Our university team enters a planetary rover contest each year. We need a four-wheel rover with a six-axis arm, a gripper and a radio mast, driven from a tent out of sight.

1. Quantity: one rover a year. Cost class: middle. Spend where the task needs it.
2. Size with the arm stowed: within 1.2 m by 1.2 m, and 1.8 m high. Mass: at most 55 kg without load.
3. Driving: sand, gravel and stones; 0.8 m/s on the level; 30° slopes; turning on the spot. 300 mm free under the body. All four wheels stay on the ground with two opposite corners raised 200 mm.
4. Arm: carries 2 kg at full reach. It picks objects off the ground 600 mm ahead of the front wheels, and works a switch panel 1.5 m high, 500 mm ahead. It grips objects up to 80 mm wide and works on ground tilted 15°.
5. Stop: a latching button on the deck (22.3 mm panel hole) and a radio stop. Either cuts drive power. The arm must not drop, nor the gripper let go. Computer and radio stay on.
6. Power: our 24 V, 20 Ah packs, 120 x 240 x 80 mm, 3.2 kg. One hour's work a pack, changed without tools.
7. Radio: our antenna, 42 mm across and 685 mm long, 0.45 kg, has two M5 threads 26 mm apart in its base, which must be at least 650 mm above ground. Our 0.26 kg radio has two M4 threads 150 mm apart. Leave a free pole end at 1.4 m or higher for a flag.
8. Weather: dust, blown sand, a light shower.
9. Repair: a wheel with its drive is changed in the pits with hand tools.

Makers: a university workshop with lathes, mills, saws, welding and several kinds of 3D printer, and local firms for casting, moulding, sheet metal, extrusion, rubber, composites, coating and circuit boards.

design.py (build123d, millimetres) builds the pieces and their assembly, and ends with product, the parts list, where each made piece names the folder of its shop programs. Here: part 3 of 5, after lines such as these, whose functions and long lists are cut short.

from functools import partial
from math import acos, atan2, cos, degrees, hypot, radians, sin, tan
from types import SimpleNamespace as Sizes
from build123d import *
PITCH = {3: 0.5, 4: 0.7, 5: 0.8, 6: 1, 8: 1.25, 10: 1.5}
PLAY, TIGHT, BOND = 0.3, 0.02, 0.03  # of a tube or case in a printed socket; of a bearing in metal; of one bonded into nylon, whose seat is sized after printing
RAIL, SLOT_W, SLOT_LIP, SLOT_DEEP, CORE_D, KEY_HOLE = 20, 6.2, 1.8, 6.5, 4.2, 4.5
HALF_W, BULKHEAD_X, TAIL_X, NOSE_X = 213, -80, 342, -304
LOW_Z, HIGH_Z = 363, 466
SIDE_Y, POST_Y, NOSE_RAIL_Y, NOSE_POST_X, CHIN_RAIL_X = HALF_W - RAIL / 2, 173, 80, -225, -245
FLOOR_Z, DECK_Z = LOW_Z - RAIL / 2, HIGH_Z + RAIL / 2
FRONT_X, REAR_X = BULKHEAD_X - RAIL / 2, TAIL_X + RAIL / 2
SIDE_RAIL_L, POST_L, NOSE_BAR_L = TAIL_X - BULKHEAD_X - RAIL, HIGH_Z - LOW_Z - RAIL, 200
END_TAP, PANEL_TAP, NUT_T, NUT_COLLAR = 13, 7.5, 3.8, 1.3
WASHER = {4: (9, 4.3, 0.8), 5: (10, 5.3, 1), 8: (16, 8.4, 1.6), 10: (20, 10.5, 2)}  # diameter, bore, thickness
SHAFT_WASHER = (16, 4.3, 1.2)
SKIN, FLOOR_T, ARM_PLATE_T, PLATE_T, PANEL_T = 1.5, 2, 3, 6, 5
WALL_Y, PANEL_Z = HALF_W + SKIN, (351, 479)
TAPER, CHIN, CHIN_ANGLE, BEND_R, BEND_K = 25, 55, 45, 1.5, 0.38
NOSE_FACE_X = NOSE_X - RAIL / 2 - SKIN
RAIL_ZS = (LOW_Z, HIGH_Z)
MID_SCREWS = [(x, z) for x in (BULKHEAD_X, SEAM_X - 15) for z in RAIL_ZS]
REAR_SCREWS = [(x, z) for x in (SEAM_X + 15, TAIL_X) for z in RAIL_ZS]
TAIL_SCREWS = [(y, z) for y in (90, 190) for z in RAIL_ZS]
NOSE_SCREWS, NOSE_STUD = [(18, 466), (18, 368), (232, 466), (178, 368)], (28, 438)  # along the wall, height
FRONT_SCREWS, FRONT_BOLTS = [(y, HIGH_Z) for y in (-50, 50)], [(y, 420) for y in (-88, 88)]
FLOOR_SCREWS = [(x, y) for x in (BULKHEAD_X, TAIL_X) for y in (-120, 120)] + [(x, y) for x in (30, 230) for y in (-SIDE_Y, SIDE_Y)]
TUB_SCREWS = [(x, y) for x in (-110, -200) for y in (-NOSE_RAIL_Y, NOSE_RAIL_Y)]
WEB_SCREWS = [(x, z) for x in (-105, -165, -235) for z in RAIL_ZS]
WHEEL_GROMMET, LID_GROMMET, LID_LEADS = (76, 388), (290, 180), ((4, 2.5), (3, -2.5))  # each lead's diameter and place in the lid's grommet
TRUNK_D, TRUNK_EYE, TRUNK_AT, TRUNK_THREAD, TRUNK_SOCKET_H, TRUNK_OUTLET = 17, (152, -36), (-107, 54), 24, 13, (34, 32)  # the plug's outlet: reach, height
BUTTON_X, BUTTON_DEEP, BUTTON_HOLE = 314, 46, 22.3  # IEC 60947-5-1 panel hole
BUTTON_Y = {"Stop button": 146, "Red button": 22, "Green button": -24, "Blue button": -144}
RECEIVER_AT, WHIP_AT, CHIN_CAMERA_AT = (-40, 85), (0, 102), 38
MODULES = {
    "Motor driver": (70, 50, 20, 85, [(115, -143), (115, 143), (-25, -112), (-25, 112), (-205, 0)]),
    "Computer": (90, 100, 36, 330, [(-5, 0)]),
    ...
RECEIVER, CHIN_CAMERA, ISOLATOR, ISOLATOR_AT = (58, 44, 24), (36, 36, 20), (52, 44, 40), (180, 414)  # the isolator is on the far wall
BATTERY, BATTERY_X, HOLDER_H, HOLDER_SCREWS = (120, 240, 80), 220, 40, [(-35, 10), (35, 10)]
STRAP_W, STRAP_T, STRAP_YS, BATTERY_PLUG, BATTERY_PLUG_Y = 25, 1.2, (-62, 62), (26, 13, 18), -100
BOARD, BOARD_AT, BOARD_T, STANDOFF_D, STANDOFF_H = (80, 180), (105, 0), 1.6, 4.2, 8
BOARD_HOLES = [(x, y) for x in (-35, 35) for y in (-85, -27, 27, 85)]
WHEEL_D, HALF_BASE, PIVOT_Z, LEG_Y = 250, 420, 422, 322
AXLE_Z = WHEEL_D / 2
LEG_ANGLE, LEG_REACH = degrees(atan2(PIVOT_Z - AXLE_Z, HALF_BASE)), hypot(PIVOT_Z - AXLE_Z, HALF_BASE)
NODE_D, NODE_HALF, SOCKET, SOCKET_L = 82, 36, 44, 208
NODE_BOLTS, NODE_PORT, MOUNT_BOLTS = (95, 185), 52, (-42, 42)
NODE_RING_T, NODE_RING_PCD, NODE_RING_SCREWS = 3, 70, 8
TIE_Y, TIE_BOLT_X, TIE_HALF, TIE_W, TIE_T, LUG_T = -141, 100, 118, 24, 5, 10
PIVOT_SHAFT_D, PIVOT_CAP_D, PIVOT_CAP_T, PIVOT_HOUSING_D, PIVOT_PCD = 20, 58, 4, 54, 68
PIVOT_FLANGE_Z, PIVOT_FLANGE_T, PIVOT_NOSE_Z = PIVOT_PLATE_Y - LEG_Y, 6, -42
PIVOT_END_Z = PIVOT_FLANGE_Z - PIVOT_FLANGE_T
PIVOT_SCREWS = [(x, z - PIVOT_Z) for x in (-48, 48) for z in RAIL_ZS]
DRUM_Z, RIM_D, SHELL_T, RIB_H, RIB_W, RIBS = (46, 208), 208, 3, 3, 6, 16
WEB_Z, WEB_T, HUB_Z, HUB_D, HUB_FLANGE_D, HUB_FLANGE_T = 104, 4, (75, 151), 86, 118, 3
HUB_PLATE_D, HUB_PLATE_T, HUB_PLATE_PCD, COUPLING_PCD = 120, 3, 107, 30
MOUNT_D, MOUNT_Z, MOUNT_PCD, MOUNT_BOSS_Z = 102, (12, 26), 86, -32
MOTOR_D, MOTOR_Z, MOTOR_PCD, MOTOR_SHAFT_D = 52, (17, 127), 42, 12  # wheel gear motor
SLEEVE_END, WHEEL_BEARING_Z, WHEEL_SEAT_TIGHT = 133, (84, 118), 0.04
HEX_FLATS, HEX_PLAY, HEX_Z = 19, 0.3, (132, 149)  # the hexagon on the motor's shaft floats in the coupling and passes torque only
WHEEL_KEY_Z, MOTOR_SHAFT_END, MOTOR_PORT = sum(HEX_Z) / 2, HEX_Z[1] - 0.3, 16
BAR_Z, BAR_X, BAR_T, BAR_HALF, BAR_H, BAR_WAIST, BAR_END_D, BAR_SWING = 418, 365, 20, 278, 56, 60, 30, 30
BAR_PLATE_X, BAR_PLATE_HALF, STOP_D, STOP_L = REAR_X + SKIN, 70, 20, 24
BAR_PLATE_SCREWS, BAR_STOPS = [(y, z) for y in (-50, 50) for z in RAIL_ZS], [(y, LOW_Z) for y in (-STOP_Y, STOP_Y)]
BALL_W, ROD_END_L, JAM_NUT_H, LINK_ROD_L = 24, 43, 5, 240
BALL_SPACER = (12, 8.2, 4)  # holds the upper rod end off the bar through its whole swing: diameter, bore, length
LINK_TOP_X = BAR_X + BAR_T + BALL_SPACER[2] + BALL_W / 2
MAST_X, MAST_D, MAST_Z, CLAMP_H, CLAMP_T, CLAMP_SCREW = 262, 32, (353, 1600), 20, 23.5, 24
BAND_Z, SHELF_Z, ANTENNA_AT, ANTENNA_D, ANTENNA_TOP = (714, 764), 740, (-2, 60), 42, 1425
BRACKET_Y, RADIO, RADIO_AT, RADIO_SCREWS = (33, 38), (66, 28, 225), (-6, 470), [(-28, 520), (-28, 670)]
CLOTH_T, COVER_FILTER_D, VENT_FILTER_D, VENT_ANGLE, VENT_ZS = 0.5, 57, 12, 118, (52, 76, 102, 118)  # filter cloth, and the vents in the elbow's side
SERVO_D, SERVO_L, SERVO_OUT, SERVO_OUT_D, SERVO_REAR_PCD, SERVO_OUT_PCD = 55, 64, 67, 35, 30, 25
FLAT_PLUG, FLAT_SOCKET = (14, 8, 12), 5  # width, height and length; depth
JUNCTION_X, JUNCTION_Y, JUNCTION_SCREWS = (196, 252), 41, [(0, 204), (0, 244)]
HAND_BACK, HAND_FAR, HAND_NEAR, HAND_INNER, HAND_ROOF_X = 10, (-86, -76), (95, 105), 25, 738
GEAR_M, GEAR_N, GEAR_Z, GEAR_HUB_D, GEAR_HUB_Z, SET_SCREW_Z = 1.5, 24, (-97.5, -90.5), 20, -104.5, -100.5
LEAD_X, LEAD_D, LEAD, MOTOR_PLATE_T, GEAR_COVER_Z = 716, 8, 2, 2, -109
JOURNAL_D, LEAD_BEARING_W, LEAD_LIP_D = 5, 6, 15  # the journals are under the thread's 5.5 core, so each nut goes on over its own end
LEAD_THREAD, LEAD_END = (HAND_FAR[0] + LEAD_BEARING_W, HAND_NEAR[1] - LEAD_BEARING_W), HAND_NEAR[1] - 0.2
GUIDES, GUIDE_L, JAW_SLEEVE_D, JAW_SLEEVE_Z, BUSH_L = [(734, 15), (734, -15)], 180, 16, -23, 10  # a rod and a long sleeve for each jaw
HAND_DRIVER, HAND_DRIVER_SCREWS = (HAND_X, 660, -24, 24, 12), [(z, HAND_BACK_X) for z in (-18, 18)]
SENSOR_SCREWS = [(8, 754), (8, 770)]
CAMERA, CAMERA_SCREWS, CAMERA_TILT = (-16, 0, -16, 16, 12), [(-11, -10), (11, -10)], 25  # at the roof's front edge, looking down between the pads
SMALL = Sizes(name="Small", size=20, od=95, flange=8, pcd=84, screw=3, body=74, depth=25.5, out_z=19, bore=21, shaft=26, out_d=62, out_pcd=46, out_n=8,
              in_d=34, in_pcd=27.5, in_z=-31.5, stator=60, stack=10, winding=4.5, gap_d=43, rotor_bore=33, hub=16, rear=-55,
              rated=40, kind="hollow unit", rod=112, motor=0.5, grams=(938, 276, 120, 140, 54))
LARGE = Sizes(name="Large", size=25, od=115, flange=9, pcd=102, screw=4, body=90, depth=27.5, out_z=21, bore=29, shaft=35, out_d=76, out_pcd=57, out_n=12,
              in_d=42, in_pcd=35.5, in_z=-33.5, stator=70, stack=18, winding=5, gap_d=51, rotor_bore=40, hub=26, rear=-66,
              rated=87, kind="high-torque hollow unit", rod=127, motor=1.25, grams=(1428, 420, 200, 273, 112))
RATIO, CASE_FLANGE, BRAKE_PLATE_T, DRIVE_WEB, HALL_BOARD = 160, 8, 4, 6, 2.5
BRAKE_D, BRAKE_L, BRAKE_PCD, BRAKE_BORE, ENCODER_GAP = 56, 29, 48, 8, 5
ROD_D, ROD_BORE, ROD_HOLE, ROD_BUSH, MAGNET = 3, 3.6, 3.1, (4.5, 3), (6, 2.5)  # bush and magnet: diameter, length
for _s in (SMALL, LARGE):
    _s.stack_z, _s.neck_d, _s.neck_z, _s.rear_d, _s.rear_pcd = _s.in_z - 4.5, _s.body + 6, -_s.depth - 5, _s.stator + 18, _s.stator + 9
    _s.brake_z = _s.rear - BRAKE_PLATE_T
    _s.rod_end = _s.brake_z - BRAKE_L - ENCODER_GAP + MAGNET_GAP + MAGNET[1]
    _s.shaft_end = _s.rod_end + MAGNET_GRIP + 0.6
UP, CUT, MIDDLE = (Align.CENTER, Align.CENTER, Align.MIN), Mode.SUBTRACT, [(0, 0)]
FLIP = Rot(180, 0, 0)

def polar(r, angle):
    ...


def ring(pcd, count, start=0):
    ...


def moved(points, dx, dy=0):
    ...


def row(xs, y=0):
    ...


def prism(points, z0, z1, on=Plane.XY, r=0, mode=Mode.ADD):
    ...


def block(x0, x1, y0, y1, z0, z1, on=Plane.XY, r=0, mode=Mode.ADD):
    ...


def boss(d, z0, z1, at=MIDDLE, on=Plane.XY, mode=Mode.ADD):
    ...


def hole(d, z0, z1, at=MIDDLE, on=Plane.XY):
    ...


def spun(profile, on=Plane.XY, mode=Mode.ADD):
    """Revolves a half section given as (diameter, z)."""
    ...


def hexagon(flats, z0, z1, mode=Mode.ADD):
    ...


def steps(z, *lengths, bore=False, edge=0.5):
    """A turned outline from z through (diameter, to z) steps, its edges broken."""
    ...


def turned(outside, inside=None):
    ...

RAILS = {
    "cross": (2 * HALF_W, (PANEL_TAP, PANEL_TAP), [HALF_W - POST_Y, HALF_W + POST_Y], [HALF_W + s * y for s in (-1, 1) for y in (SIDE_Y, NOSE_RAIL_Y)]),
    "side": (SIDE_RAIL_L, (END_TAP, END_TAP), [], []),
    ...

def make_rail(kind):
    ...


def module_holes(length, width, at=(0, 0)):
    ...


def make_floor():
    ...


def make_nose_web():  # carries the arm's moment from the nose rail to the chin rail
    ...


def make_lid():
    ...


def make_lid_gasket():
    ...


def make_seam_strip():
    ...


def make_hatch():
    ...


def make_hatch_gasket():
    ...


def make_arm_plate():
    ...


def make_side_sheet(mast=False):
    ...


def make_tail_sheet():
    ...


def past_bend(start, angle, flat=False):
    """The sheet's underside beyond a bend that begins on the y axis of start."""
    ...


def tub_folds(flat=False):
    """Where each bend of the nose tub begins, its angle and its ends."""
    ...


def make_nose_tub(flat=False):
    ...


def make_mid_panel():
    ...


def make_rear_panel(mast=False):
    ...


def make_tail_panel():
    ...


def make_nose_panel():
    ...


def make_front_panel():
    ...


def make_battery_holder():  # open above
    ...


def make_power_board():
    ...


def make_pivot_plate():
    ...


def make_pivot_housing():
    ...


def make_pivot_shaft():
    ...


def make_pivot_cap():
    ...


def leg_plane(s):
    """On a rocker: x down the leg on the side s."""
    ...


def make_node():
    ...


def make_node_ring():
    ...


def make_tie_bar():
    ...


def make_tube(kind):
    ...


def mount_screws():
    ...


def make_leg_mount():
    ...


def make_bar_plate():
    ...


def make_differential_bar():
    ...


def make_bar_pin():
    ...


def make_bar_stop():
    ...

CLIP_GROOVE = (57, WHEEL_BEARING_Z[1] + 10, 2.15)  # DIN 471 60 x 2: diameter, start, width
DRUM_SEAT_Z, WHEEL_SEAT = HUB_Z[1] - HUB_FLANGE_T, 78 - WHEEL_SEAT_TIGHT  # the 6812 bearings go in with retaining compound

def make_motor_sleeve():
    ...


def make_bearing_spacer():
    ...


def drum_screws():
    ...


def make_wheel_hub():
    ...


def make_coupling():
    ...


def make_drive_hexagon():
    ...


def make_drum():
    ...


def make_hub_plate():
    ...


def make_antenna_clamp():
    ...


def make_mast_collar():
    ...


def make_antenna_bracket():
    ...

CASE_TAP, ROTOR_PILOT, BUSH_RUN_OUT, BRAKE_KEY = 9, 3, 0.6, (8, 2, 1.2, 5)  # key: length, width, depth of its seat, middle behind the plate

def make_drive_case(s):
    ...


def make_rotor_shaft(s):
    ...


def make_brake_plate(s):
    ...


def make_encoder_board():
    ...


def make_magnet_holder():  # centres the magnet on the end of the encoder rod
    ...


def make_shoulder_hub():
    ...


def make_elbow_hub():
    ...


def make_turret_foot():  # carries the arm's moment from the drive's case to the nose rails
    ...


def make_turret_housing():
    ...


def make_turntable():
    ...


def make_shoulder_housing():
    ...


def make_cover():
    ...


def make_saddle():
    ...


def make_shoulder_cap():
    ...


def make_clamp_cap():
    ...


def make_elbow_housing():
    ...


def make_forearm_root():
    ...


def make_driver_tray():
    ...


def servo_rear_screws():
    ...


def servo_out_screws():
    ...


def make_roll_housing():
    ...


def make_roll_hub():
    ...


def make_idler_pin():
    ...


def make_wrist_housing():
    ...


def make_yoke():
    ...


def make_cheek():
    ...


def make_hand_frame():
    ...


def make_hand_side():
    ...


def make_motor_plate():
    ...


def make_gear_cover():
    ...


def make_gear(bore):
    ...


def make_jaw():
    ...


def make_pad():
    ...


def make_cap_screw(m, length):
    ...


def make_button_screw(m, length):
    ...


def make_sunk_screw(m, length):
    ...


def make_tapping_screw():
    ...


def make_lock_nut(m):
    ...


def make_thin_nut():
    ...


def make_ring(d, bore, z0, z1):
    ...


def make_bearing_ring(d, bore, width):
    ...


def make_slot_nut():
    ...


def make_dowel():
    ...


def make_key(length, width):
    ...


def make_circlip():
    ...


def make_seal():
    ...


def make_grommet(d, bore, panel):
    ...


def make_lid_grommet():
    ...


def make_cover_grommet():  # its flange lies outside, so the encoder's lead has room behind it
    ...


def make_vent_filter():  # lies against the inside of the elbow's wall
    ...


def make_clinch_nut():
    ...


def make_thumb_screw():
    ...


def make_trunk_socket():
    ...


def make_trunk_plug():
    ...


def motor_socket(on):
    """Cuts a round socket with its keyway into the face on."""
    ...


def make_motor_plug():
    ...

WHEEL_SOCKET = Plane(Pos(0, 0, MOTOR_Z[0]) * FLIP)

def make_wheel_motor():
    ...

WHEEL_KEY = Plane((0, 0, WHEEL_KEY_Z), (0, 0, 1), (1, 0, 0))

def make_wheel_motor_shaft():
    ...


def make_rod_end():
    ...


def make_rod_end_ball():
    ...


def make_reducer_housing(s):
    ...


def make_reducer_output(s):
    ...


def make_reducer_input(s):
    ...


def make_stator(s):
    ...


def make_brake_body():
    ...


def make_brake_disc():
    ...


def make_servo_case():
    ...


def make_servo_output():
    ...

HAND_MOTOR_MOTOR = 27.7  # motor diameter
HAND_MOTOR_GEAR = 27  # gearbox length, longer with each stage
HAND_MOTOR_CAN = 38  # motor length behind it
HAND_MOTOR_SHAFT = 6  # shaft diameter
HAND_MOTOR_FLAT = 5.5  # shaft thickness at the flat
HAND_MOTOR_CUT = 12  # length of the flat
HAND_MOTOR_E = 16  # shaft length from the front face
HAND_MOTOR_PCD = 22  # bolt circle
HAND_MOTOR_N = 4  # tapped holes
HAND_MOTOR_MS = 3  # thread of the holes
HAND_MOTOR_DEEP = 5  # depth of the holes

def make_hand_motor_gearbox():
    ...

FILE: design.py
def make_hand_motor_can():
    end = -HAND_MOTOR_GEAR - HAND_MOTOR_CAN
    with BuildPart() as motor:
        with Locations((0, 0, end + HAND_MOTOR_CAN / 2)):
            Cylinder(HAND_MOTOR_MOTOR / 2, HAND_MOTOR_CAN)
        fillet(motor.edges().group_by(Axis.Z)[0], HAND_MOTOR_MOTOR * 0.03)
        with Locations((0, 0, end + HAND_MOTOR_CAN * 0.45)):
            Cylinder(HAND_MOTOR_MOTOR / 2 + 0.08, HAND_MOTOR_CAN * 0.6)  # flux ring rolled round the can
        with Locations((0, 0, end - 1)):
            Cylinder(HAND_MOTOR_MOTOR * 0.16, 2)  # rear bearing
        with Locations((HAND_MOTOR_MOTOR * 0.33, 0, end - 2.5), (-HAND_MOTOR_MOTOR * 0.33, 0, end - 2.5)):
            Box(0.5, HAND_MOTOR_MOTOR * 0.09, 7)  # terminals
    return motor.part


def make_hand_motor_shaft():
    with BuildPart() as shaft:
        with Locations((0, 0, (HAND_MOTOR_E - HAND_MOTOR_DEEP) / 2)):
            Cylinder(HAND_MOTOR_SHAFT / 2, HAND_MOTOR_E + HAND_MOTOR_DEEP)
        chamfer(shaft.edges().group_by(Axis.Z)[-1], 0.4)
        with Locations((HAND_MOTOR_FLAT, 0, HAND_MOTOR_E - HAND_MOTOR_CUT / 2)):
            Box(HAND_MOTOR_SHAFT, HAND_MOTOR_SHAFT, HAND_MOTOR_CUT, mode=Mode.SUBTRACT)  # the flat
    return shaft.part


def make_lead_screw():
    with BuildPart() as screw:
        turned(steps(GEAR_HUB_Z, (JOURNAL_D, LEAD_THREAD[0]), (LEAD_D, LEAD_THREAD[1]), (JOURNAL_D, LEAD_END), edge=0.3))
        block(JOURNAL_D / 2 - 0.5, LEAD_D, -4, 4, GEAR_HUB_Z, GEAR_Z[0], mode=CUT)
        hole(3, LEAD_END - 9, LEAD_END)
    return screw.part


def make_lead_nut():
    with BuildPart() as nut:
        boss(10.2, -11, 0)
        boss(22, 0, 3.5)
        hole(LEAD_D, -11, 3.5)
        hole(3.4, 0, 3.5, ring(16, 4))
    return nut.part


def make_tie_rod():
    with BuildPart() as rod:
        boss(LEAD_D, HAND_FAR[0], HAND_NEAR[1])
        hole(4, HAND_FAR[0], HAND_FAR[0] + 10)
        hole(4, HAND_NEAR[1] - 10, HAND_NEAR[1])
    return rod.part


def make_sensor(x0, x1, z0, z1, high, screws, lens):
    """A small case that stands on y = 0, with a lens or socket toward +x."""
    with BuildPart() as case:
        block(z0, z1, x0, x1, 0, high, Plane.ZX, r=3)
        boss(lens, x1, x1 + 3, [(high / 2, (z0 + z1) / 2)], Plane.YZ)
        hole(3.2, 0, high, screws, Plane.ZX)
        hole(6.4, 4, high, screws, Plane.ZX)
    return case.part


DRIVER_SOCKETS = [Plane((0, s * MODULES["Motor driver"][1] / 2, z), (1, 0, 0), (0, s, 0)) for s, z in ((-1, 9), (1, 10))]  # supply and bus; motor
BATTERY_SOCKET = Plane(origin=(0, BATTERY_PLUG_Y, BATTERY[2]))


def make_module(length, width, high, fins=0, studs=False, knob=0, socket=False):
    """A cased electrical unit with two M4 holes in its base."""
    body = high - 8 if studs else high
    with BuildPart() as case:
        block(-length / 2, length / 2, -width / 2, width / 2, 0, body, r=3)
        for k in range(fins):
            y = (k + 0.5 - fins / 2) * (width - 10) / fins
            block(-length / 2 + 6, length / 2 - 6, y - 1.5, y + 1.5, body - 3, body, mode=CUT)
        if studs:
            boss(6, body, high, row((-length / 4, length / 4)))
        if knob:
            boss(knob, -8 if studs else -5, 0)
        if knob and studs:
            block(-knob / 2 + 1, knob / 2 - 1, -3.5, 3.5, -24, -8, r=2)
        if socket:
            prism(plug_section(FLAT_PLUG), -FLAT_SOCKET, 0, DRIVER_SOCKETS[0], mode=CUT)
            motor_socket(DRIVER_SOCKETS[1])
        hole(4, 0, 7, module_holes(length, width))
    return case.part


def plug_section(size, tight=0):
    """One corner is cut off as a key."""
    x, y = size[0] / 2 + tight, size[1] / 2
    return [(-x, -y), (x, -y), (x, y - 2), (x - 2, y), (-x, y)]


def make_plug(size):
    with BuildPart() as plug:
        prism(plug_section(size, TIGHT), -FLAT_SOCKET, size[2])
    return plug.part


def make_battery():
    top = BATTERY[2]
    with BuildPart() as pack:
        Box(*BATTERY, align=UP)
        fillet(pack.edges().filter_by(Axis.Y), 4)
        block(-44, 44, top - 6, top + 24, -10, 10, Plane.YZ, r=8)  # lifting loop
        block(-42, 42, top, top + 22, -10, 10, Plane.YZ, r=6, mode=CUT)
        prism(plug_section(BATTERY_PLUG), -FLAT_SOCKET, 0, BATTERY_SOCKET, mode=CUT)
    return pack.part


def make_strap():
    half, top = BATTERY[0] / 2, BATTERY[2]
    with BuildPart() as strap:
        block(-half - STRAP_T, half + STRAP_T, -FLOOR_T - STRAP_T, top + STRAP_T, -STRAP_W / 2, STRAP_W / 2, Plane.XZ, r=STRAP_T)
        block(-half, half, -FLOOR_T, top, -STRAP_W, STRAP_W, Plane.XZ, mode=CUT)
        block(-20, 20, -STRAP_W / 2 - 3, STRAP_W / 2 + 3, top, top + 9, r=3)  # buckle
    return strap.part


def make_button(stop):
    with BuildPart() as button:
        head = [(29.5, 11), (24, 13), (24, 26), (60, 30), (60, 34), (40, 39), (0, 40)] if stop else [(29.5, 9), (24, 10), (23, 13), (0, 13)]
        spun([(0, -BUTTON_DEEP), (20, -BUTTON_DEEP), (20, -16), (22, -16), (22, 0), (29.5, 0), *head])
    return button.part


def make_panel_nut(thread):
    with BuildPart() as nut:
        hexagon(27, 0, 5)
        hole(thread, 0, 5)
    return nut.part


def make_whip():
    with BuildPart() as whip:
        spun([(0, -11), (6, -11), (6, 0), (10, 0), (10, 6), (3, 12), (3, 92), (0, 92)])
    return whip.part


def make_antenna():
    with BuildPart() as antenna:
        boss(ANTENNA_D, 0, ANTENNA_TOP - SHELF_Z)
        fillet(antenna.edges().sort_by(Axis.Z)[-1], 5)
        hole(5, 0, 9, row((-13, 13)))
    return antenna.part


def make_radio():
    with BuildPart() as radio:
        block(RADIO_AT[0] - RADIO[0] / 2, RADIO_AT[0] + RADIO[0] / 2, BRACKET_Y[1], BRACKET_Y[1] + RADIO[1], RADIO_AT[1], RADIO_AT[1] + RADIO[2], r=6)
        hole(4, -BRACKET_Y[1] - 8, -BRACKET_Y[1], RADIO_SCREWS, Plane.XZ)
    return radio.part


def make_mast_plug():
    with BuildPart() as plug:
        spun([(25, -14), (MAST_D - 4, -14), (MAST_D - 2.92, -12), (MAST_D - 2.92, 0), (MAST_D, 0), (MAST_D - 2, 4), (0, 4), (0, 1), (25, 1)])
    return plug.part


# ---------------------------------------------------------------- the list of pieces
PIECES, MAKERS, PLACES, BODIES, JOINS, ORDER = {}, {}, {}, {"chassis": []}, [], []
ALUMINIUM, SHEET, STAINLESS, NYLON = "aluminium 6061-T6", "aluminium 5052-H32", "stainless steel 303", "PA12"
BRIGHT, BLACK, GREEN, PALE, ANODISED, DARK = "aluminium", "black plastic", "#0c5c2c plastic", "#d6d4c8 plastic", "black anodised", "#26282a paint"


def made(name, material, finish, maker, *sizes):
    PIECES[name] = {"folder": name.lower().replace(" ", "_"), "material": material, "finish": finish}
    MAKERS[name] = (maker, sizes)
    return name


def bought(name, sold_as, maker, *sizes, **facts):
    PIECES[name] = {"bought": sold_as, **facts}
    MAKERS[name] = (maker, sizes)
    return name


def threads(m, z0, z1, at=MIDDLE, on=Plane.XY, male=False, pitch=None):
    ends = lambda x, y, z: [round(v, 3) for v in on.from_local_coords((x, y, z))]
    return [{"male": male, "d": m, "pitch": pitch or PITCH[m], "from": ends(x, y, z0), "to": ends(x, y, z1)} for x, y in at]


def screw(m, length):
    return bought(f"Cap screw M{m}x{length}", f"ISO4762 M{m}x{length}", make_cap_screw, m, length, finish="stainless steel")


def button_screw(m, length):
    return bought(f"Button screw M{m}x{length}", f"ISO7380 M{m}x{length}", make_button_screw, m, length, finish="zinc steel" if m == 8 else "blackened steel")


def sunk_screw(m, length):
    return bought(f"Countersunk screw M{m}x{length}", f"ISO10642 M{m}x{length}", make_sunk_screw, m, length, finish="stainless steel")


def flange_screw(length):
    """Of grade 12.9, to hold a hub on its reducer by friction."""
    return bought(f"Flange screw M4x{length}", f"ISO4762 M4x{length}", make_cap_screw, 4, length, material="alloy steel, grade 12.9", finish="blackened steel")


def lock_nut(m):
    return bought(f"Lock nut M{m}", f"ISO10511 M{m}", make_lock_nut, m)


def washer(m):
    return bought(f"Washer M{m}", f"ISO7089 M{m}", make_ring, *WASHER[m][:2], 0, WASHER[m][2])


def insert(m, length):
    return bought(f"Insert M{m}x{length}", f"INSERT M{m}x{length}", make_ring, m + 1, m, -length, 0)


def bearing(size, bore, split, d, width, sold_as=None, grams=None):
    """The outer and the inner ring of a ball bearing."""
    facts = {"material": "bearing steel", "finish": "ground steel", "grams": grams / 2} if grams else {}
    return [bought(f"Bearing {size} {which} ring", sold_as or f"BEARING {size}", make_bearing_ring, outside, inside, width, **facts)
            for which, outside, inside in (("outer", d, split + 0.5), ("inner", split, bore))]


def module(name, sold_as, finish=BLACK, size=None, grams=None, **features):
    size, grams = size or MODULES[name][:3], grams or MODULES[name][3]
    return bought(name, sold_as, partial(make_module, *size, **features), material="plastic case", finish=finish, grams=grams, threads=threads(4, 0, 7, module_holes(*size[:2])))


for _kind, _name in (("cross", "Cross rail"), ("side", "Side rail"), ("post", "Post"), ("nose", "Nose rail"), ("chin", "Chin rail"), ("bar", "Nose bar")):
    made(_name, "aluminium 6063-T6", BRIGHT, make_rail, _kind)
for _kind, _name, _finish in (("leg", "Leg", BRIGHT), ("upper", "Upper arm tube", BRIGHT), ("fore", "Forearm tube", BRIGHT), ("wrist", "Wrist tube", BRIGHT),
                              ("mast", "Mast", "#3a3c3e paint"), ("link", "Link sleeve", "black paint")):
    made(_name, ALUMINIUM, _finish, make_tube, _kind)
made("Floor", SHEET, DARK, make_floor)
made("Nose web", SHEET, BRIGHT, make_nose_web)
made("Lid", SHEET, DARK, make_lid)
made("Hatch", SHEET, DARK, make_hatch)
made("Lid gasket", "foam", "black rubber", make_lid_gasket)
made("Hatch gasket", "foam", "black rubber", make_hatch_gasket)
made("Seam strip", ALUMINIUM, BRIGHT, make_seam_strip)
made("Side sheet", SHEET, DARK, make_side_sheet)
made("Mast sheet", SHEET, DARK, make_side_sheet, True)
made("Tail sheet", SHEET, DARK, make_tail_sheet)
made("Nose tub", SHEET, DARK, make_nose_tub)
made("Arm plate", ALUMINIUM, "black paint", make_arm_plate)
made("Pivot plate", ALUMINIUM, BRIGHT, make_pivot_plate)
made("Bar plate", ALUMINIUM, "black paint", make_bar_plate)
made("Pivot cap", ALUMINIUM, BRIGHT, make_pivot_cap)
made("Tie bar", ALUMINIUM, BRIGHT, make_tie_bar)
made("Hub plate", ALUMINIUM, BRIGHT, make_hub_plate)
made("Motor plate", ALUMINIUM, BRIGHT, make_motor_plate)
made("Jaw pad", "rubber", "black rubber", make_pad)
made("Mid panel", "PETG", GREEN, make_mid_panel)
made("Rear panel", "PETG", GREEN, make_rear_panel)
made("Mast panel", "PETG", GREEN, make_rear_panel, True)
made("Tail panel", "PETG", GREEN, make_tail_panel)
made("Nose panel", "PETG", GREEN, make_nose_panel)
made("Front panel", "PETG", GREEN, make_front_panel)
made("Pivot housing", ALUMINIUM, ANODISED, make_pivot_housing)
made("Pivot shaft", STAINLESS, "stainless steel", make_pivot_shaft)
made("Differential bar", ALUMINIUM, ANODISED, make_differential_bar)
made("Bar pin", STAINLESS, "stainless steel", make_bar_pin)
made("Bar stop", ALUMINIUM, ANODISED, make_bar_stop)
made("Motor sleeve", ALUMINIUM, ANODISED, make_motor_sleeve)
made("Bearing spacer", ALUMINIUM, BRIGHT, make_bearing_spacer)
made("Wheel hub", ALUMINIUM, BRIGHT, make_wheel_hub)
made("Wheel coupling", "aluminium 7075-T6", BRIGHT, make_coupling)
made("Drive hexagon", STAINLESS, "stainless steel", make_drive_hexagon)
made("Turntable", ALUMINIUM, BRIGHT, make_turntable)
made("Turret foot", ALUMINIUM, "black paint", make_turret_foot)
made("Shoulder hub", ALUMINIUM, ANODISED, make_shoulder_hub)
made("Elbow hub", ALUMINIUM, ANODISED, make_elbow_hub)
made("Roll hub", ALUMINIUM, ANODISED, make_roll_hub)
made("Idler pin", STAINLESS, "stainless steel", make_idler_pin)
made("Magnet holder", ALUMINIUM, BRIGHT, make_magnet_holder)
made("Power board", "FR4", "green", make_power_board)
made("Encoder board", "FR4", "green", make_encoder_board)

for _name, *_maker in (
        ("Battery holder", make_battery_holder), ("Rocker node", make_node), ("Node ring", make_node_ring), ("Leg mount", make_leg_mount), ("Wheel drum", make_drum), ("Mast collar", make_mast_collar),
        ("Turret housing", make_turret_housing), ("Shoulder housing", make_shoulder_housing), ("Joint cover", make_cover),
        ("Saddle", make_saddle), ("Shoulder cap", make_shoulder_cap), ("Driver tray", make_driver_tray), ("Elbow housing", make_elbow_housing),
        ("Forearm root", make_forearm_root), ("Clamp cap", make_clamp_cap), ("Roll housing", make_roll_housing),
        ("Wrist housing", make_wrist_housing), ("Yoke", make_yoke), ("Yoke cheek", make_cheek), ("Hand frame", make_hand_frame), ("Hand side", make_hand_side),
        ("Gear cover", make_gear_cover), ("Screw gear", make_gear, JOURNAL_D), ("Motor gear", make_gear, HAND_MOTOR_SHAFT), ("Jaw", make_jaw)):
    made(_name, NYLON, BLACK, *_maker)
made("Antenna bracket", NYLON, PALE, make_antenna_bracket)
made("Antenna clamp", NYLON, PALE, make_antenna_clamp)

STEEL, RUBBER = {"material": "steel", "finish": "steel"}, {"material": "rubber NBR", "finish": "black rubber"}
bought("Slot nut", "slot nut M5 with sprung ball, for 20 x 20 profile, slot 6", make_slot_nut, material="steel", finish="zinc steel", grams=2.5, threads=threads(5, NUT_COLLAR, -NUT_T))
bought("Standoff", f"STANDOFF M3x{STANDOFF_H}", make_ring, STANDOFF_D, 3, 0, STANDOFF_H)
bought("Large washer M8", "large or penny washer ISO7093 M8, 24 x 2, zinc steel", make_ring, 24, 8.4, 0, 2, grams=6, **STEEL)
bought("Large washer M3", "large or penny washer ISO7093 M3, 9 x 0.8, zinc steel", make_ring, 9, 3.2, 0, 0.8, grams=0.4, material="steel", finish="zinc steel")
bought("Shaft washer", "large or penny washer M4, 16 x 1.2, zinc steel", make_ring, *SHAFT_WASHER[:2], 0, SHAFT_WASHER[2], grams=1.8, material="steel", finish="zinc steel")
bought("Penny washer", "large or penny washer M4, 20 x 1.2, zinc steel", make_ring, 20, 4.3, 0, 1.2, grams=2.8, material="steel", finish="zinc steel")
bought("Tapping screw", "TAPPING 2.9x9.5", make_tapping_screw)
bought("Set screw", "ISO4026 M3x8", make_ring, 3, 0, -8, 0)
bought("Jam nut", "ISO4035 M10", make_thin_nut)
bought("Link rod", f"ROD M10x{LINK_ROD_L}", make_ring, 10, 0, -LINK_ROD_L, 0)
ROD_END = "rod end, female M10, high-misalignment ball with bore 8, 24 wide"
bought("Rod end", ROD_END, make_rod_end, grams=55, threads=threads(10, -ROD_END_L, 20 - ROD_END_L), **STEEL)
bought("Rod end ball", ROD_END, make_rod_end_ball, grams=20, **STEEL)
bought("Ball spacer", "rod end spacer, stainless, bore 8.2, outside 12, 4 long", make_ring, *BALL_SPACER[:2], 0, BALL_SPACER[2], material="stainless steel", finish="stainless steel", grams=2)
bought("Wall grommet", "open cable grommet, rubber, hole 16, bore 12, panel 1.5", make_grommet, 16, 12, SKIN, grams=1, **RUBBER)
bought("Lid grommet", "split sealing grommet, rubber, hole 16, panel 1.5, for leads of 4 and 3", make_lid_grommet, grams=1, **RUBBER)
bought("Cover grommet", "split sealing grommet, rubber, push-in, hole 14, panel 4, for leads of 5, 3 and 3", make_cover_grommet, grams=1, **RUBBER)
FILTER_CLOTH = {"material": "fabric, water-repellent polyester", "finish": "black fabric", "flexible": True}
bought("Cover filter", "self-adhesive filter disc, fine water-repellent cloth, 57 x 0.5", make_ring, COVER_FILTER_D, 0, 0, CLOTH_T, grams=0.5, **FILTER_CLOTH)
bought("Vent filter", "self-adhesive filter disc, fine water-repellent cloth, 12 x 0.5", make_vent_filter, grams=0.1, **FILTER_CLOTH)
bought("Clinch nut", "CLINCH M4", make_clinch_nut)
bought("Thumb screw", "knurled thumb screw M4 x 8, low, head 16 x 3.5", make_thumb_screw, material="steel", finish="blackened steel", grams=6, threads=threads(4, 0, -8, male=True))
TRUNK_JOINT, SHELL_ALLOY = "sealed circular connector, shell 24, keyed, 6 poles 20 A and 4 signal poles", {"material": "aluminium shell", "finish": ANODISED}
bought("Trunk socket", f"{TRUNK_JOINT}, panel socket", make_trunk_socket, grams=25, **SHELL_ALLOY,
       threads=[t for z0, z1 in ((0, -TRUNK_SOCKET_H), (2.5, TRUNK_SOCKET_H)) for t in threads(TRUNK_THREAD, z0, z1, male=True, pitch=1)])
bought("Trunk nut", "panel nut M24 x 1", make_panel_nut, TRUNK_THREAD, grams=3, threads=threads(TRUNK_THREAD, 0, 5, pitch=1), **SHELL_ALLOY)
bought("Trunk plug", f"{TRUNK_JOINT}, angled plug with cord grip", make_trunk_plug, grams=45, threads=threads(TRUNK_THREAD, 3, TRUNK_SOCKET_H, pitch=1), **SHELL_ALLOY)
bought("Wheel seal", "rotary shaft seal 65 x 80 x 8, type A, nbr", make_seal, grams=18, **RUBBER)
bought("Circlip", "shaft circlip DIN 471 60 x 2, groove 57 x 2.15", make_circlip, material="spring steel", finish="blackened steel", grams=13, flexible=True)
bought("Wheel key", "parallel key DIN 6885 A 4 x 4 x 14", make_key, 14, 4, grams=1.7, **STEEL)
bought("Brake key", "parallel key DIN 6885 A 2 x 2 x 8", make_key, *BRAKE_KEY[:2], grams=0.3, **STEEL)
WHEEL_MOTOR = "brushless planetary gear motor 52 mm, 24 V, 150 W, 49 to 1, 76 rpm, 12 N m, Hall sensors, winding thermistor, power-off brake"
bought("Wheel motor", WHEEL_MOTOR, make_wheel_motor, material="steel", finish="black paint", grams=1000, threads=threads(5, MOTOR_Z[1], MOTOR_Z[1] - 8, ring(MOTOR_PCD, 4, 45)))
bought("Wheel motor shaft", WHEEL_MOTOR, make_wheel_motor_shaft, grams=30, threads=threads(4, MOTOR_SHAFT_END, MOTOR_SHAFT_END - 10), **STEEL)
bought("Motor plug", "keyed motor plug, 3 poles 25 A and 13 signal poles", make_motor_plug, material="nylon", finish=BLACK, grams=5)
BRAKE = "spring-applied brake 1 N m, 24 V, bore 8, 56 x 29"
bought("Brake", BRAKE, make_brake_body, material="mild steel S235", finish="zinc steel", grams=305)
bought("Brake disc", BRAKE, make_brake_disc, material="steel hub, aluminium disc with linings", finish="black linings", grams=25)
bought("Encoder magnet", "disc magnet 6 x 2.5, magnetised across, neodymium", make_ring, MAGNET[0], 0, -MAGNET[1], 0, material="neodymium", finish="nickel", grams=0.5)
bought("Encoder bush", "wrapped composite bush 3 x 4.5 x 3", make_ring, ROD_BUSH[0], ROD_D + 0.04, 0, ROD_BUSH[1], material="steel with a PTFE lining", finish="steel", grams=0.2)
bought("Saddle dowel", "ISO2338 8x20", make_dowel)
bought("Encoder spacer", "aluminium round spacer M3 x 5, plain, outside 6", make_ring, 6, 3.2, 0, ENCODER_GAP, material="aluminium", finish=BRIGHT, grams=0.3)
for _s in (SMALL, LARGE):
    _reducer = f"strain wave reducer, {_s.kind} {_s.size}, {RATIO} to 1, {_s.rated} N m, bore {_s.bore}"
    _motor = f"frameless brushless motor kit, {_s.stator} across, stack {_s.stack}, {_s.motor} N m, with Hall sensors"
    bought(f"{_s.name} reducer", _reducer, make_reducer_housing, _s, grams=_s.grams[0], **STEEL)
    bought(f"{_s.name} reducer output", _reducer, make_reducer_output, _s, grams=_s.grams[1], threads=threads(4, _s.out_z, _s.out_z - 6, ring(_s.out_pcd, _s.out_n)), **STEEL)
    bought(f"{_s.name} wave generator", _reducer, make_reducer_input, _s, grams=_s.grams[2], threads=threads(3, _s.in_z, _s.in_z + 4.5, ring(_s.in_pcd, 6)), **STEEL)
    bought(f"{_s.name} stator", _motor, make_stator, _s, material="laminated silicon steel and copper", finish="copper", grams=_s.grams[3])
    bought(f"{_s.name} rotor", _motor, make_ring, _s.gap_d - 1.2, _s.rotor_bore, _s.stack_z - _s.stack, _s.stack_z,
           material="steel ring with neodymium magnets", finish="nickel", grams=_s.grams[4])
    bought(f"{_s.name} encoder rod", f"ground stainless shaft 3 h8 x {_s.rod}, not magnetic", make_ring, ROD_D, 0, _s.rod_end, _s.rod_end + _s.rod,
           material="stainless steel 316", finish="stainless steel", grams=round(0.056 * _s.rod, 1))
    made(f"{_s.name} drive case", ALUMINIUM, BRIGHT, make_drive_case, _s)
    made(f"{_s.name} rotor shaft", ALUMINIUM, BRIGHT, make_rotor_shaft, _s)
    made(f"{_s.name} brake plate", "stainless steel 304", "stainless steel", make_brake_plate, _s)
SERVO = "servo actuator 55 mm, 24 V, planetary 36 to 1, 10 N m, with power-off brake, absolute output encoder, thermistor and CAN driver"
bought("Wrist servo", SERVO, make_servo_case, material="aluminium", finish=BRIGHT, grams=410, threads=threads(4, 0, 8, servo_rear_screws()))
bought("Wrist servo output", SERVO, make_servo_output, grams=40, threads=threads(4, SERVO_OUT, SERVO_OUT - 9, servo_out_screws()), **STEEL)
HAND_MOTOR = "planetary gear motor 28 mm, 12 V, 220 rpm, 0.2 N m"
bought("Hand gearbox", HAND_MOTOR, make_hand_motor_gearbox, material="steel and zinc", finish="steel", grams=70.2,
       threads=threads(HAND_MOTOR_MS, 0, -HAND_MOTOR_DEEP, ring(HAND_MOTOR_PCD, HAND_MOTOR_N, 45)))
bought("Hand motor", HAND_MOTOR, make_hand_motor_can, material="zinc steel", finish="grey zinc steel", grams=85)
bought("Hand motor shaft", HAND_MOTOR, make_hand_motor_shaft, material="steel C45", finish="steel", grams=5.3)
bought("Lead screw", "twin lead screw Tr8 x 2, right and left hand, ends turned to 5", make_lead_screw, grams=60, **STEEL,
       threads=[t for z in LEAD_THREAD for t in threads(LEAD_D, z, 0, male=True, pitch=LEAD)] + threads(3, LEAD_END, LEAD_END - 9))
for _hand in ("Right", "Left"):
    bought(f"{_hand}-hand nut", f"flange nut Tr8 x 2, {_hand.lower()} hand, bronze", make_lead_nut, material="bronze", finish="brass", grams=13, threads=threads(LEAD_D, 3.5, -11, pitch=LEAD))
bought("Guide rod", f"hardened shaft 8 h6 x {GUIDE_L}", make_ring, LEAD_D, 0, 0, GUIDE_L, grams=71, **STEEL)
bought("Tie rod", "aluminium spacer rod 8 x 191, ends tapped M4", make_tie_rod, material="aluminium", finish=BRIGHT, grams=25,
       threads=threads(4, HAND_FAR[0], HAND_FAR[0] + 10) + threads(4, HAND_NEAR[1], HAND_NEAR[1] - 10))
bought("Jaw bush", "wrapped composite bush 8 x 10 x 10", make_ring, 10, LEAD_D + 0.06, 0, BUSH_L, material="steel with a PTFE lining", finish="steel", grams=2)
bought("Hand driver", "brushed motor driver, 24 V in, 3 A, CAN, enable input, with voltage and current limits", make_sensor, *HAND_DRIVER, HAND_DRIVER_SCREWS, 8, material="plastic case", finish=BLACK, grams=18)
bought("Range sensor", "time-of-flight range sensor 9 to 36 V, CAN", make_sensor, 748, 778, 2, 16, 12, SENSOR_SCREWS, 7, material="plastic case", finish="#1f35b5 plastic", grams=9)
bought("Wrist junction", "junction box for 24 V and CAN, 10 A through, one branch fused 3 A", make_sensor, *JUNCTION_X, -16, 16, 16, JUNCTION_SCREWS, 12, material="plastic case", finish=BLACK, grams=25)
bought("Hand camera", "USB camera 5 V 1 W, cased, 120 by 90 degree lens", make_sensor, *CAMERA, CAMERA_SCREWS, 8, material="plastic case", finish=BLACK, grams=12)
module("Motor driver", "brushless motor driver 24 V 20 A, CAN, with safe torque off, encoder and thermistor inputs and brake output", fins=6, socket=True)
module("Computer", "single-board computer 12 V 25 W, cased, with Ethernet, USB and CAN", fins=10)
module("Network switch", "Ethernet switch, 5 ports, 12 V 4 W, with a 24 V PoE output")
module("Contactor", "DC contactor 100 A, coil 12 V 5 W, with mirror contact", studs=True)
module("Main fuse", "bolt-down fuse 60 A in its holder", studs=True)
module("Isolator", "battery isolator switch 100 A", "#c0281e plastic", ISOLATOR, 140, studs=True, knob=26)
module("Fuse block", "covered fuse block, two ways, blade fuses 10 A and 5 A")
module("Precharge unit", "precharge relay, coil 12 V, with a 10 ohm 25 W resistor")
module("Brake chopper", "brake chopper, clamps at 31 V, with a 3.3 ohm resistor, 150 W, finned", BRIGHT, fins=8)
module("Converter", "DC converter 24 V to 12 V, 10 A, fused", BRIGHT, fins=5)
module("Safety controller", "safety relay with radio stop receiver and watchdog, two stop channels, manual reset, feedback input, CAN, 12 V, contacts 5 A")
module("Inertial unit", "inertial measurement unit, USB")
module("Satellite receiver", "GNSS receiver with patch antenna, USB", size=RECEIVER, grams=70, knob=7.5)
module("Chin camera", "USB camera 5 V 1 W, wide angle", size=CHIN_CAMERA, grams=35, knob=14)
for _name, _colour in (("Driver plug", "#e0c020"), ("Servo plug", "#2448c0")):
    bought(_name, "keyed plug, 2 power poles 15 A and 4 signal poles", make_plug, FLAT_PLUG, material="nylon", finish=f"{_colour} plastic", grams=3)
bought("Battery", "lithium-ion battery 24 V 20 Ah, 80 A, with protection board, thermistor, socket and lifting loop", make_battery,
       material="cells in a plastic case", finish="#27408b plastic", grams=3200)
bought("Battery plug", "keyed battery plug, 2 poles 110 A", make_plug, BATTERY_PLUG, material="nylon", finish="#e0c020 plastic", grams=20)
bought("Battery strap", "lashing strap, webbing 25 wide, with cam buckle", make_strap, material="fabric, polyester webbing", finish="black fabric", grams=25, flexible=True)
for _name, _colour in zip(BUTTON_Y, ("#c8321e", "#a01824", "#178a4a", "#1e7fc0")):
    _stop = _name == "Stop button"
    bought(_name, "emergency stop button 22 mm, latching, 60 mm mushroom head, 2 NC, 6 A" if _stop else f"{_name.lower()} 22 mm, lit, 12 V, 1 NO", make_button, _stop,
           material="plastic", finish=f"{_colour} plastic", grams=70 if _stop else 30, threads=threads(22, -SKIN, -16, male=True, pitch=1.5))
bought("Button nut", "panel nut M22 x 1.5", make_panel_nut, 22, material="nylon", finish=BLACK, grams=2, threads=threads(22, 0, 5, pitch=1.5))
bought("Whip aerial", "whip aerial 868 MHz, M6 stud", make_whip, material="steel", finish=BLACK, grams=10, threads=threads(6, 0, -11, male=True))
bought("Antenna", "omnidirectional antenna 2.4 GHz, 10 dBi", make_antenna, material="glass-fibre radome", finish=PALE, grams=450, threads=threads(5, 0, 9, row((-13, 13))))
bought("Radio", "outdoor radio 2.4 GHz, PoE 24 V 7 W", make_radio, material="plastic case", finish=PALE, grams=260, threads=threads(4, -BRACKET_Y[1], -BRACKET_Y[1] - 8, RADIO_SCREWS, Plane.XZ))
bought("Mast plug", "ribbed tube plug for a 32 x 1.5 tube", make_mast_plug, material="LDPE", finish=BLACK, grams=4)


# ---------------------------------------------------------------- placing and order of assembly
WORLD, UPWARD, DOWNWARD, OUT, BACK = Location(), (0, 0, 1), (0, 0, -1), (0, 0, 1), (0, 0, -1)


def frame_of(where):
    return where.location if isinstance(where, Plane) else where


def on(where, points=MIDDLE, z=0, flip=False):
    """Places on a face: z points away from it, or into it if flipped."""
    return [frame_of(where) * Pos(x, y, z) * (FLIP if flip else WORLD) for x, y in points]


def point(where, *xyz):
    return [round(v, 3) for v in (frame_of(where) * Pos(*xyz)).position]


def direction(where, way=OUT):
    return [round(v, 5) + 0 for v in (frame_of(where) * Pos(*way)).position - frame_of(where).position]


class Bench:
    """One assembly, built step by step. Its pieces ride on one body unless a step names another."""

    def __init__(self, body, name=None):
        self.body, self.name, self.steps = body, name, [] if name else ORDER

    def place(self, piece, where, body=None):
        PLACES.setdefault(piece, []).append(frame_of(where))
        copy = f"{piece}-{len(PLACES[piece])}"
        BODIES.setdefault(body or self.body, []).append(copy)
        return copy

    def step(self, copies, where, way, travel):
        if not self.steps:
            self.steps.append({"put": copies})
        elif isinstance(way, list):
            self.steps.append({"put": copies, "path": [direction(where, move) for move in way]})
        elif self.steps[-1].get("from") == direction(where, way) and self.steps[-1]["put"][0].rsplit("-", 1)[0] == copies[0].rsplit("-", 1)[0] and len(copies) == 1:
            self.steps[-1]["put"] += copies
        else:
            self.steps.append({"put": copies, "from": direction(where, way), "travel": travel})

    def put(self, piece, places, way=OUT, travel=60, body=None, join=None):
        """Brings each copy in along a way of its own axes, and returns the copies' names."""
        copies = []
        for where in places if isinstance(places, list) else [places]:
            copies.append(self.place(piece, where, body))
            self.step(copies[-1:], where, way, travel)
            if join:
                JOINS.append([copies[-1], *join])
        return copies if isinstance(places, list) else copies[0]

    def put_unit(self, parts, way=OUT, travel=80):
        """Brings in the parts of one bought unit, each given as (piece, place, body)."""
        copies = [self.place(*part) for part in parts]
        self.step(list(copies), parts[0][1], way, travel)
        return copies

    def put_inserts(self, m, length, places, host):
        self.put(insert(m, length), places, travel=30, join=(host, "press"))  # melted in with a hot iron

    def put_bearing(self, rings, where, way, host, inner_body, outer_body=None, held="press"):
        outer, inner = self.put_unit([(rings[0], where, outer_body), (rings[1], where, inner_body)], way)
        JOINS.append([outer, host, held])
        return outer, inner

    def put_plug(self, piece, where, host, way=OUT, body=None):
        return self.put(piece, where, way, 12, body, (host, "press"))  # held by its sprung contacts

    def fit(self, group, where, way=OUT, travel=150):
        ORDER.insert(0, {"group": group.name, "steps": group.steps})
        self.step(["@" + group.name], where, way, travel)


# Screws that go into metal, and the set screws, are set with medium thread locker
ROVER, RAIL_BENCHES = Bench("chassis"), []
NEAR, FAR = -1, 1
SIDES = {NEAR: "near", FAR: "far"}


def rail(piece, kind, where, way):
    bench = Bench("chassis", f"rail {len(RAIL_BENCHES) + 1}")
    bench.put(piece, where)
    RAIL_BENCHES.append((bench, where, *RAILS[kind][:2], []))
    ROVER.fit(bench, WORLD, way, 450)


def prepare_rails():
    """Each rail first takes its nuts, then the button screws in its ends, whose heads slide along the slot of the next rail."""
    for bench, where, length, taps, nuts in RAIL_BENCHES:
        bench.put("Slot nut", sorted(nuts, key=lambda nut: nut.origin.dot(where.z_dir)), (1, 0, 0), round(length + 20))
        for z, tap in ((-SLOT_LIP, taps[0]), (length + SLOT_LIP, taps[1])):
            if tap == END_TAP:
                bench.put(button_screw(5, 12), on(where, z=z, flip=z < 0))


def screw_to_frame(faces, stack, fastener, with_washer=False):
    """Screws through a stack into the frame: into a rail's end, or into a nut that was slid into its slot."""
    for face in faces:
        for _, where, length, _, nuts in RAIL_BENCHES:
            x, y, z = where.to_local_coords(face.position)
            if 0 < z < length and abs(hypot(x, y) - RAIL / 2) < 0.01:
                nuts.append(Plane(point(face, 0, 0, -SLOT_LIP), where.z_dir, direction(face)))
    if with_washer:
        ROVER.put(washer(5), [face * Pos(0, 0, stack) for face in faces])
        stack += WASHER[5][2]
    return ROVER.put(fastener, [face * Pos(0, 0, stack) for face in faces])


def wall(side, points, y):
    """Places on an upright face along the rover, looking outward."""
    return on(Plane.XZ, points, -side * y, flip=side == FAR)


def on_wall(side, y, thickness):
    """The place of a flat piece whose inner face is y from the middle."""
    return Plane.XZ.offset(y if side == NEAR else -y - thickness)


def put_module(bench, name, where, stack, size=None):
    copy = bench.put(name, where)
    bench.put(button_screw(4, 10 if stack > 3 else 8), on(where, module_holes(*(size or MODULES[name])[:2]), -stack, flip=True), travel=12)
    if name == "Motor driver":
        for plug, face, up in zip(("Driver plug", "Motor plug"), DRIVER_SOCKETS, (60, -60)):
            bench.put_plug(plug, frame_of(where) * face.location, copy, [(0, 0, 8), (0, up, 0)])
    return copy


def build_frame():
    across = lambda x, z, y=HALF_W: Plane((x, -y, z), (0, 0, 1), (0, 1, 0))
    forward = lambda y, z: Plane((FRONT_X, y, z), (0, 0, 1), (-1, 0, 0))
    for x in (BULKHEAD_X, TAIL_X):
        rail("Cross rail", "cross", across(x, LOW_Z), UPWARD)
        for s in SIDES:
            rail("Post", "post", Plane((x, s * POST_Y, LOW_Z + RAIL / 2)), (0, s, 0))
        rail("Cross rail", "cross", across(x, HIGH_Z), (0, 1, 0))
    for s in SIDES:
        for z in RAIL_ZS:
            rail("Side rail", "side", Plane((BULKHEAD_X + RAIL / 2, s * SIDE_Y, z), (0, 0, 1), (1, 0, 0)), (0, s, 0))
        rail("Nose rail", "nose", forward(s * NOSE_RAIL_Y, HIGH_Z), (0, s, 0))
        rail("Chin rail", "chin", forward(s * NOSE_RAIL_Y, LOW_Z), (0, s, 0))
        rail("Post", "post", Plane((NOSE_POST_X, s * NOSE_RAIL_Y, LOW_Z + RAIL / 2)), (-1, 0, 0))
    rail("Nose bar", "bar", across(NOSE_X, HIGH_Z, NOSE_BAR_L / 2), (0, 1, 0))
    for s in SIDES:
        ROVER.put("Nose web", on_wall(s, NOSE_RAIL_Y + RAIL / 2, FLOOR_T), (0, 0, -s))
        screw_to_frame(wall(s, WEB_SCREWS, NOSE_RAIL_Y + RAIL / 2), FLOOR_T, button_screw(5, 8))


def rocker_frame(side):
    return Rot(0, 0, 90 + 90 * side) * Pos(0, -LEG_Y, PIVOT_Z) * Rot(90, 0, 0)


def build_pivot(side):
    rocker, body = rocker_frame(side), f"{SIDES[side]} rocker"
    ROVER.put("Pivot plate", rocker * Pos(0, 0, PIVOT_FLANGE_Z), [(0, 0, -40), (0, 160, 0)])
    screw_to_frame(on(rocker, PIVOT_SCREWS, PIVOT_FLANGE_Z + PLATE_T, flip=True), PLATE_T, screw(5, 12))
    bench, rings = Bench("chassis", f"{SIDES[side]} pivot"), bearing(6004, 20, 27, 42, 12)
    housing = bench.put("Pivot housing", rocker)
    bench.put_bearing(rings, rocker * Pos(0, 0, PIVOT_END_Z), BACK, housing, body)
    bench.put_bearing(rings, rocker * Pos(0, 0, PIVOT_NOSE_Z - 12), OUT, housing, body)
    bench.put("Pivot shaft", rocker, travel=130, body=body)
    bench.put("Large washer M8", on(rocker, z=PIVOT_END_Z, flip=True), body=body)
    bench.put(screw(8, 16), on(rocker, z=PIVOT_END_Z - 2, flip=True), body=body)
    ROVER.fit(bench, rocker, [(0, 0, -190), (0, 160, 0)])
    ROVER.put(screw(5, 12), on(rocker, ring(PIVOT_PCD, 6), PIVOT_END_Z, flip=True))


PACK = Pos(BATTERY_X, 0, FLOOR_Z)


def build_floor():
    bench, top = Bench("chassis", "floor"), Plane.XY.offset(FLOOR_Z)
    floor = bench.put("Floor", top.offset(-FLOOR_T))
    bench.put("Standoff", on(top, moved(BOARD_HOLES, *BOARD_AT), -FLOOR_T), BACK, join=(floor, "press"))
    board = top.location * Pos(*BOARD_AT, STANDOFF_H - FLOOR_T)
    bench.put("Power board", board)
    bench.put(screw(3, 8), on(board, BOARD_HOLES, BOARD_T))
    for name, (*_, places) in MODULES.items():
        for where in on(top, [at for at in places if at[0] > FRONT_X]):
            put_module(bench, name, where, FLOOR_T)
    for turn in (0, 180):
        holder, where = Bench("chassis", f"battery holder {turn}"), PACK * Rot(0, 0, turn) * Pos(0, BATTERY[1] / 2)
        holder.put_inserts(4, 8, on(where, HOLDER_SCREWS, flip=True), holder.put("Battery holder", where))
        bench.fit(holder, where)
        bench.put(button_screw(4, 10), on(where, HOLDER_SCREWS, -FLOOR_T, flip=True))
    ROVER.fit(bench, WORLD, DOWNWARD)
    screw_to_frame(on(top, FLOOR_SCREWS, flip=True), FLOOR_T, button_screw(5, 8))


def nose_wall(side):
    """On the outside of a nose wall: x along it toward the front, y up."""
    return Plane((FRONT_X, side * WALL_Y, 0), (-cos(radians(TAPER)), -side * sin(radians(TAPER)), 0), (-side * sin(radians(TAPER)), cos(radians(TAPER)), 0))


CHIN_WALL = past_bend(*tub_folds()[0]["chin"][:2])


def build_nose():
    bench, stack = Bench("chassis", "nose"), SKIN + PANEL_T
    bench.put("Nose tub", WORLD)
    for name, (*_, places) in MODULES.items():
        for where in on(Plane.XY, [at for at in places if at[0] < FRONT_X], FLOOR_Z):
            put_module(bench, name, where, SKIN)
    put_module(bench, "Chin camera", CHIN_WALL.location * Pos(CHIN_CAMERA_AT, 0, SKIN), SKIN, CHIN_CAMERA)
    front = Plane.YZ.offset(NOSE_FACE_X)
    panels = [("Nose panel", nose_wall(s), s, [(4, 12, NOSE_SCREWS), (8, 20, [NOSE_STUD])]) for s in SIDES] + [("Front panel", front, -1, [(4, 12, FRONT_BOLTS)])]
    for name, face, s, bolts in panels:
        bench.put(name, face.offset(min(0, s * PANEL_T)), (0, 0, s))
        for m, length, at in bolts:
            under_head = WASHER[m][2] if m == 8 else 0
            if under_head:
                bench.put(washer(m), on(face, at, s * PANEL_T, flip=s < 0))
            bench.put(button_screw(m, length), on(face, at, s * (PANEL_T + under_head), flip=s < 0))
            bench.put(lock_nut(m), on(face, at, -s * SKIN, flip=s > 0), travel=15)
    ROVER.fit(bench, WORLD, DOWNWARD)
    screw_to_frame(on(Plane.XY, TUB_SCREWS, FLOOR_Z, flip=True), SKIN, button_screw(5, 8), with_washer=True)
    screw_to_frame(on(front, FRONT_SCREWS, SKIN, flip=True), stack, button_screw(5, 12))


def build_walls():
    stack, tail = SKIN + PANEL_T, Plane.YZ.offset(REAR_X)
    for s in SIDES:
        bench, sheet, way = Bench("chassis", f"{SIDES[s]} sheet"), on_wall(s, HALF_W, SKIN), (0, 0, -s)
        bench.put("Side sheet" if s == NEAR else "Mast sheet", sheet)
        bench.put("Wall grommet", on(sheet, [WHEEL_GROMMET]))
        if s == FAR:
            put_module(bench, "Isolator", sheet.location * Pos(*ISOLATOR_AT, SKIN), SKIN, ISOLATOR)
        ROVER.fit(bench, sheet, way, 200)
        ROVER.put("Mid panel", on_wall(s, WALL_Y, PANEL_T), way, 200)
        ROVER.put("Rear panel" if s == NEAR else "Mast panel", on_wall(s, WALL_Y, PANEL_T), way)
        screw_to_frame(wall(s, MID_SCREWS + REAR_SCREWS, HALF_W), stack, button_screw(5, 12))
    ROVER.put("Tail sheet", tail)
    ROVER.put("Tail panel", tail.offset(SKIN))
    ROVER.put("Tail panel", tail.location * Pos(0, 0, stack) * Rot(0, 180, 0), BACK)
    screw_to_frame(on(tail, [(s * y, z) for s in SIDES for y, z in TAIL_SCREWS]), stack, button_screw(5, 12))
    ROVER.put("Bar plate", tail.offset(SKIN))
    screw_to_frame(on(tail, BAR_PLATE_SCREWS), SKIN + PLATE_T, button_screw(5, 14), with_washer=True)
    ROVER.put("Bar stop", on(tail, BAR_STOPS, SKIN + PLATE_T))
    ROVER.put(screw(6, 30), on(tail, BAR_STOPS, SKIN + PLATE_T + STOP_L))


def axle_frame(side, end):
    """On a wheel's axis: x down its leg, z outward. The end is -1 at the front and 1 at the rear."""
    return rocker_frame(side) * leg_plane(-side * end).location * Pos(LEG_REACH, 0, 0)


def wheel_name(side, end):
    return f"{SIDES[side]} {'front' if end < 0 else 'rear'} wheel"


WHEELS = {}


def build_wheel(side, end):
    axle, wheel, rocker = axle_frame(side, end), wheel_name(side, end), f"{SIDES[side]} rocker"
    spun_to = Plane(axle.position, z_dir=direction(axle), x_dir=direction(rocker_frame(side), (*polar(1, 360 / RIBS), 0))).location  # a rib stands on the floor
    bench = Bench(rocker, wheel + " drive")
    bench.put("Motor sleeve", axle)
    motor, shaft = bench.put_unit([("Wheel motor", axle, rocker), ("Wheel motor shaft", spun_to, wheel)], BACK, 140)
    bench.put("Wheel key", spun_to * WHEEL_KEY.location * Pos(0, 0, MOTOR_SHAFT_D / 2 - 2.5), body=wheel)
    bench.put(screw(5, 12), on(axle, ring(MOTOR_PCD, 4, 45), SLEEVE_END))
    bench.put("Drive hexagon", spun_to, body=wheel)
    bench.put("Shaft washer", spun_to * Pos(0, 0, HEX_Z[1]), body=wheel)
    bench.put(button_screw(4, 10), spun_to * Pos(0, 0, HEX_Z[1] + SHAFT_WASHER[2]), body=wheel)
    rim, rings = Bench(wheel, wheel + " rim"), bearing(6812, 60, 70, 78, 10, "ball bearing 6812-2RS, 60 x 78 x 10", 104)
    hub = rim.put("Wheel hub", spun_to)
    rim.put_bearing(rings, axle * Pos(0, 0, WHEEL_BEARING_Z[0]), BACK, hub, rocker)
    rim.put("Bearing spacer", axle, body=rocker)
    rim.put_bearing(rings, axle * Pos(0, 0, WHEEL_BEARING_Z[1]), OUT, hub, rocker)
    rim.put("Wheel seal", axle * Pos(0, 0, WHEEL_BEARING_Z[0] - 8), BACK, join=(hub, "press"))
    tyre = Bench(wheel, wheel + " drum")
    drum = tyre.put("Wheel drum", spun_to)
    tyre.put_inserts(5, 10, on(spun_to, drum_screws(), DRUM_SEAT_Z), drum)
    rim.fit(tyre, axle, BACK)
    bench.fit(rim, axle)
    bench.put("Circlip", axle * Pos(0, 0, CLIP_GROOVE[1]), travel=90)
    bench.body = wheel
    bench.put("Wheel coupling", spun_to, travel=90)
    bench.put("Hub plate", spun_to * Pos(0, 0, HUB_Z[1]))
    for fastener, at in ((button_screw(5, 16), drum_screws()), (screw(4, 12), ring(COUPLING_PCD, 4, 45))):  # the first three clamp plate, hub and drum together
        bench.put(fastener, on(spun_to, at, HUB_Z[1] + HUB_PLATE_T), travel=80)
    bench.put_plug("Motor plug", axle * WHEEL_SOCKET.location, motor, body=rocker)
    WHEELS[wheel] = (rocker, axle, drum, motor, shaft)
    return bench


def bolt(bench, m, length, where, points, head_z, nut_z):
    bench.put(screw(m, length), on(where, points, head_z), travel=length + 20)
    bench.put(lock_nut(m), on(where, points, nut_z, flip=True), travel=30)


def build_rocker(side):
    rocker, body, half = rocker_frame(side), f"{SIDES[side]} rocker", SOCKET / 2
    bench = Bench(body, body)
    bench.put("Rocker node", rocker)
    bench.put("Node ring", rocker)
    bench.put("Tapping screw", on(rocker, ring(NODE_RING_PCD, NODE_RING_SCREWS), NODE_HALF))
    bench.put("Tie bar", rocker * Pos(0, TIE_Y, -TIE_T / 2), (0, -1, 0), 80)
    for s in (-1, 1):
        bolt(bench, 6, 25, rocker, [(s * TIE_BOLT_X, TIE_Y)], TIE_T / 2 + max(0, s * LUG_T), -TIE_T / 2 + min(0, s * LUG_T))
    for end in (-1, 1):
        leg, axle = rocker * leg_plane(-side * end).location, axle_frame(side, end)
        bench.put("Leg", leg, (1, 0, 0), 170)
        bolt(bench, 6, 55, leg, row(NODE_BOLTS), half, -half)
        mount = Bench(body, wheel_name(side, end) + " mount")
        host = mount.put("Leg mount", axle)
        if end > 0:
            mount.put_inserts(8, 12, on(axle, z=MOUNT_BOSS_Z, flip=True), host)
        bench.fit(mount, axle, (1, 0, 0), 200)
        bolt(bench, 6, 55, axle * Rot(90, 0, 0), row(MOUNT_BOLTS), half, -half)
        # The leads are now drawn down the leg and out of the mount's port, and plugged in before the wheel goes on along its axle
        bench.fit(build_wheel(side, end), axle)
        bench.put(screw(5, 20), on(axle, mount_screws(), MOUNT_Z[0], flip=True))
    ROVER.fit(bench, rocker, travel=200)
    ROVER.put("Pivot cap", rocker * Pos(0, 0, NODE_HALF), body=body)
    ROVER.put(screw(8, 20), on(rocker, z=NODE_HALF + PIVOT_CAP_T), body=body)


BAR = Plane((BAR_X, 0, BAR_Z), (0, 1, 0), (1, 0, 0))


def link_ends(side):
    return Vector(LINK_TOP_X, side * BAR_HALF, BAR_Z), Vector(HALF_BASE, side * BAR_HALF, AXLE_Z)
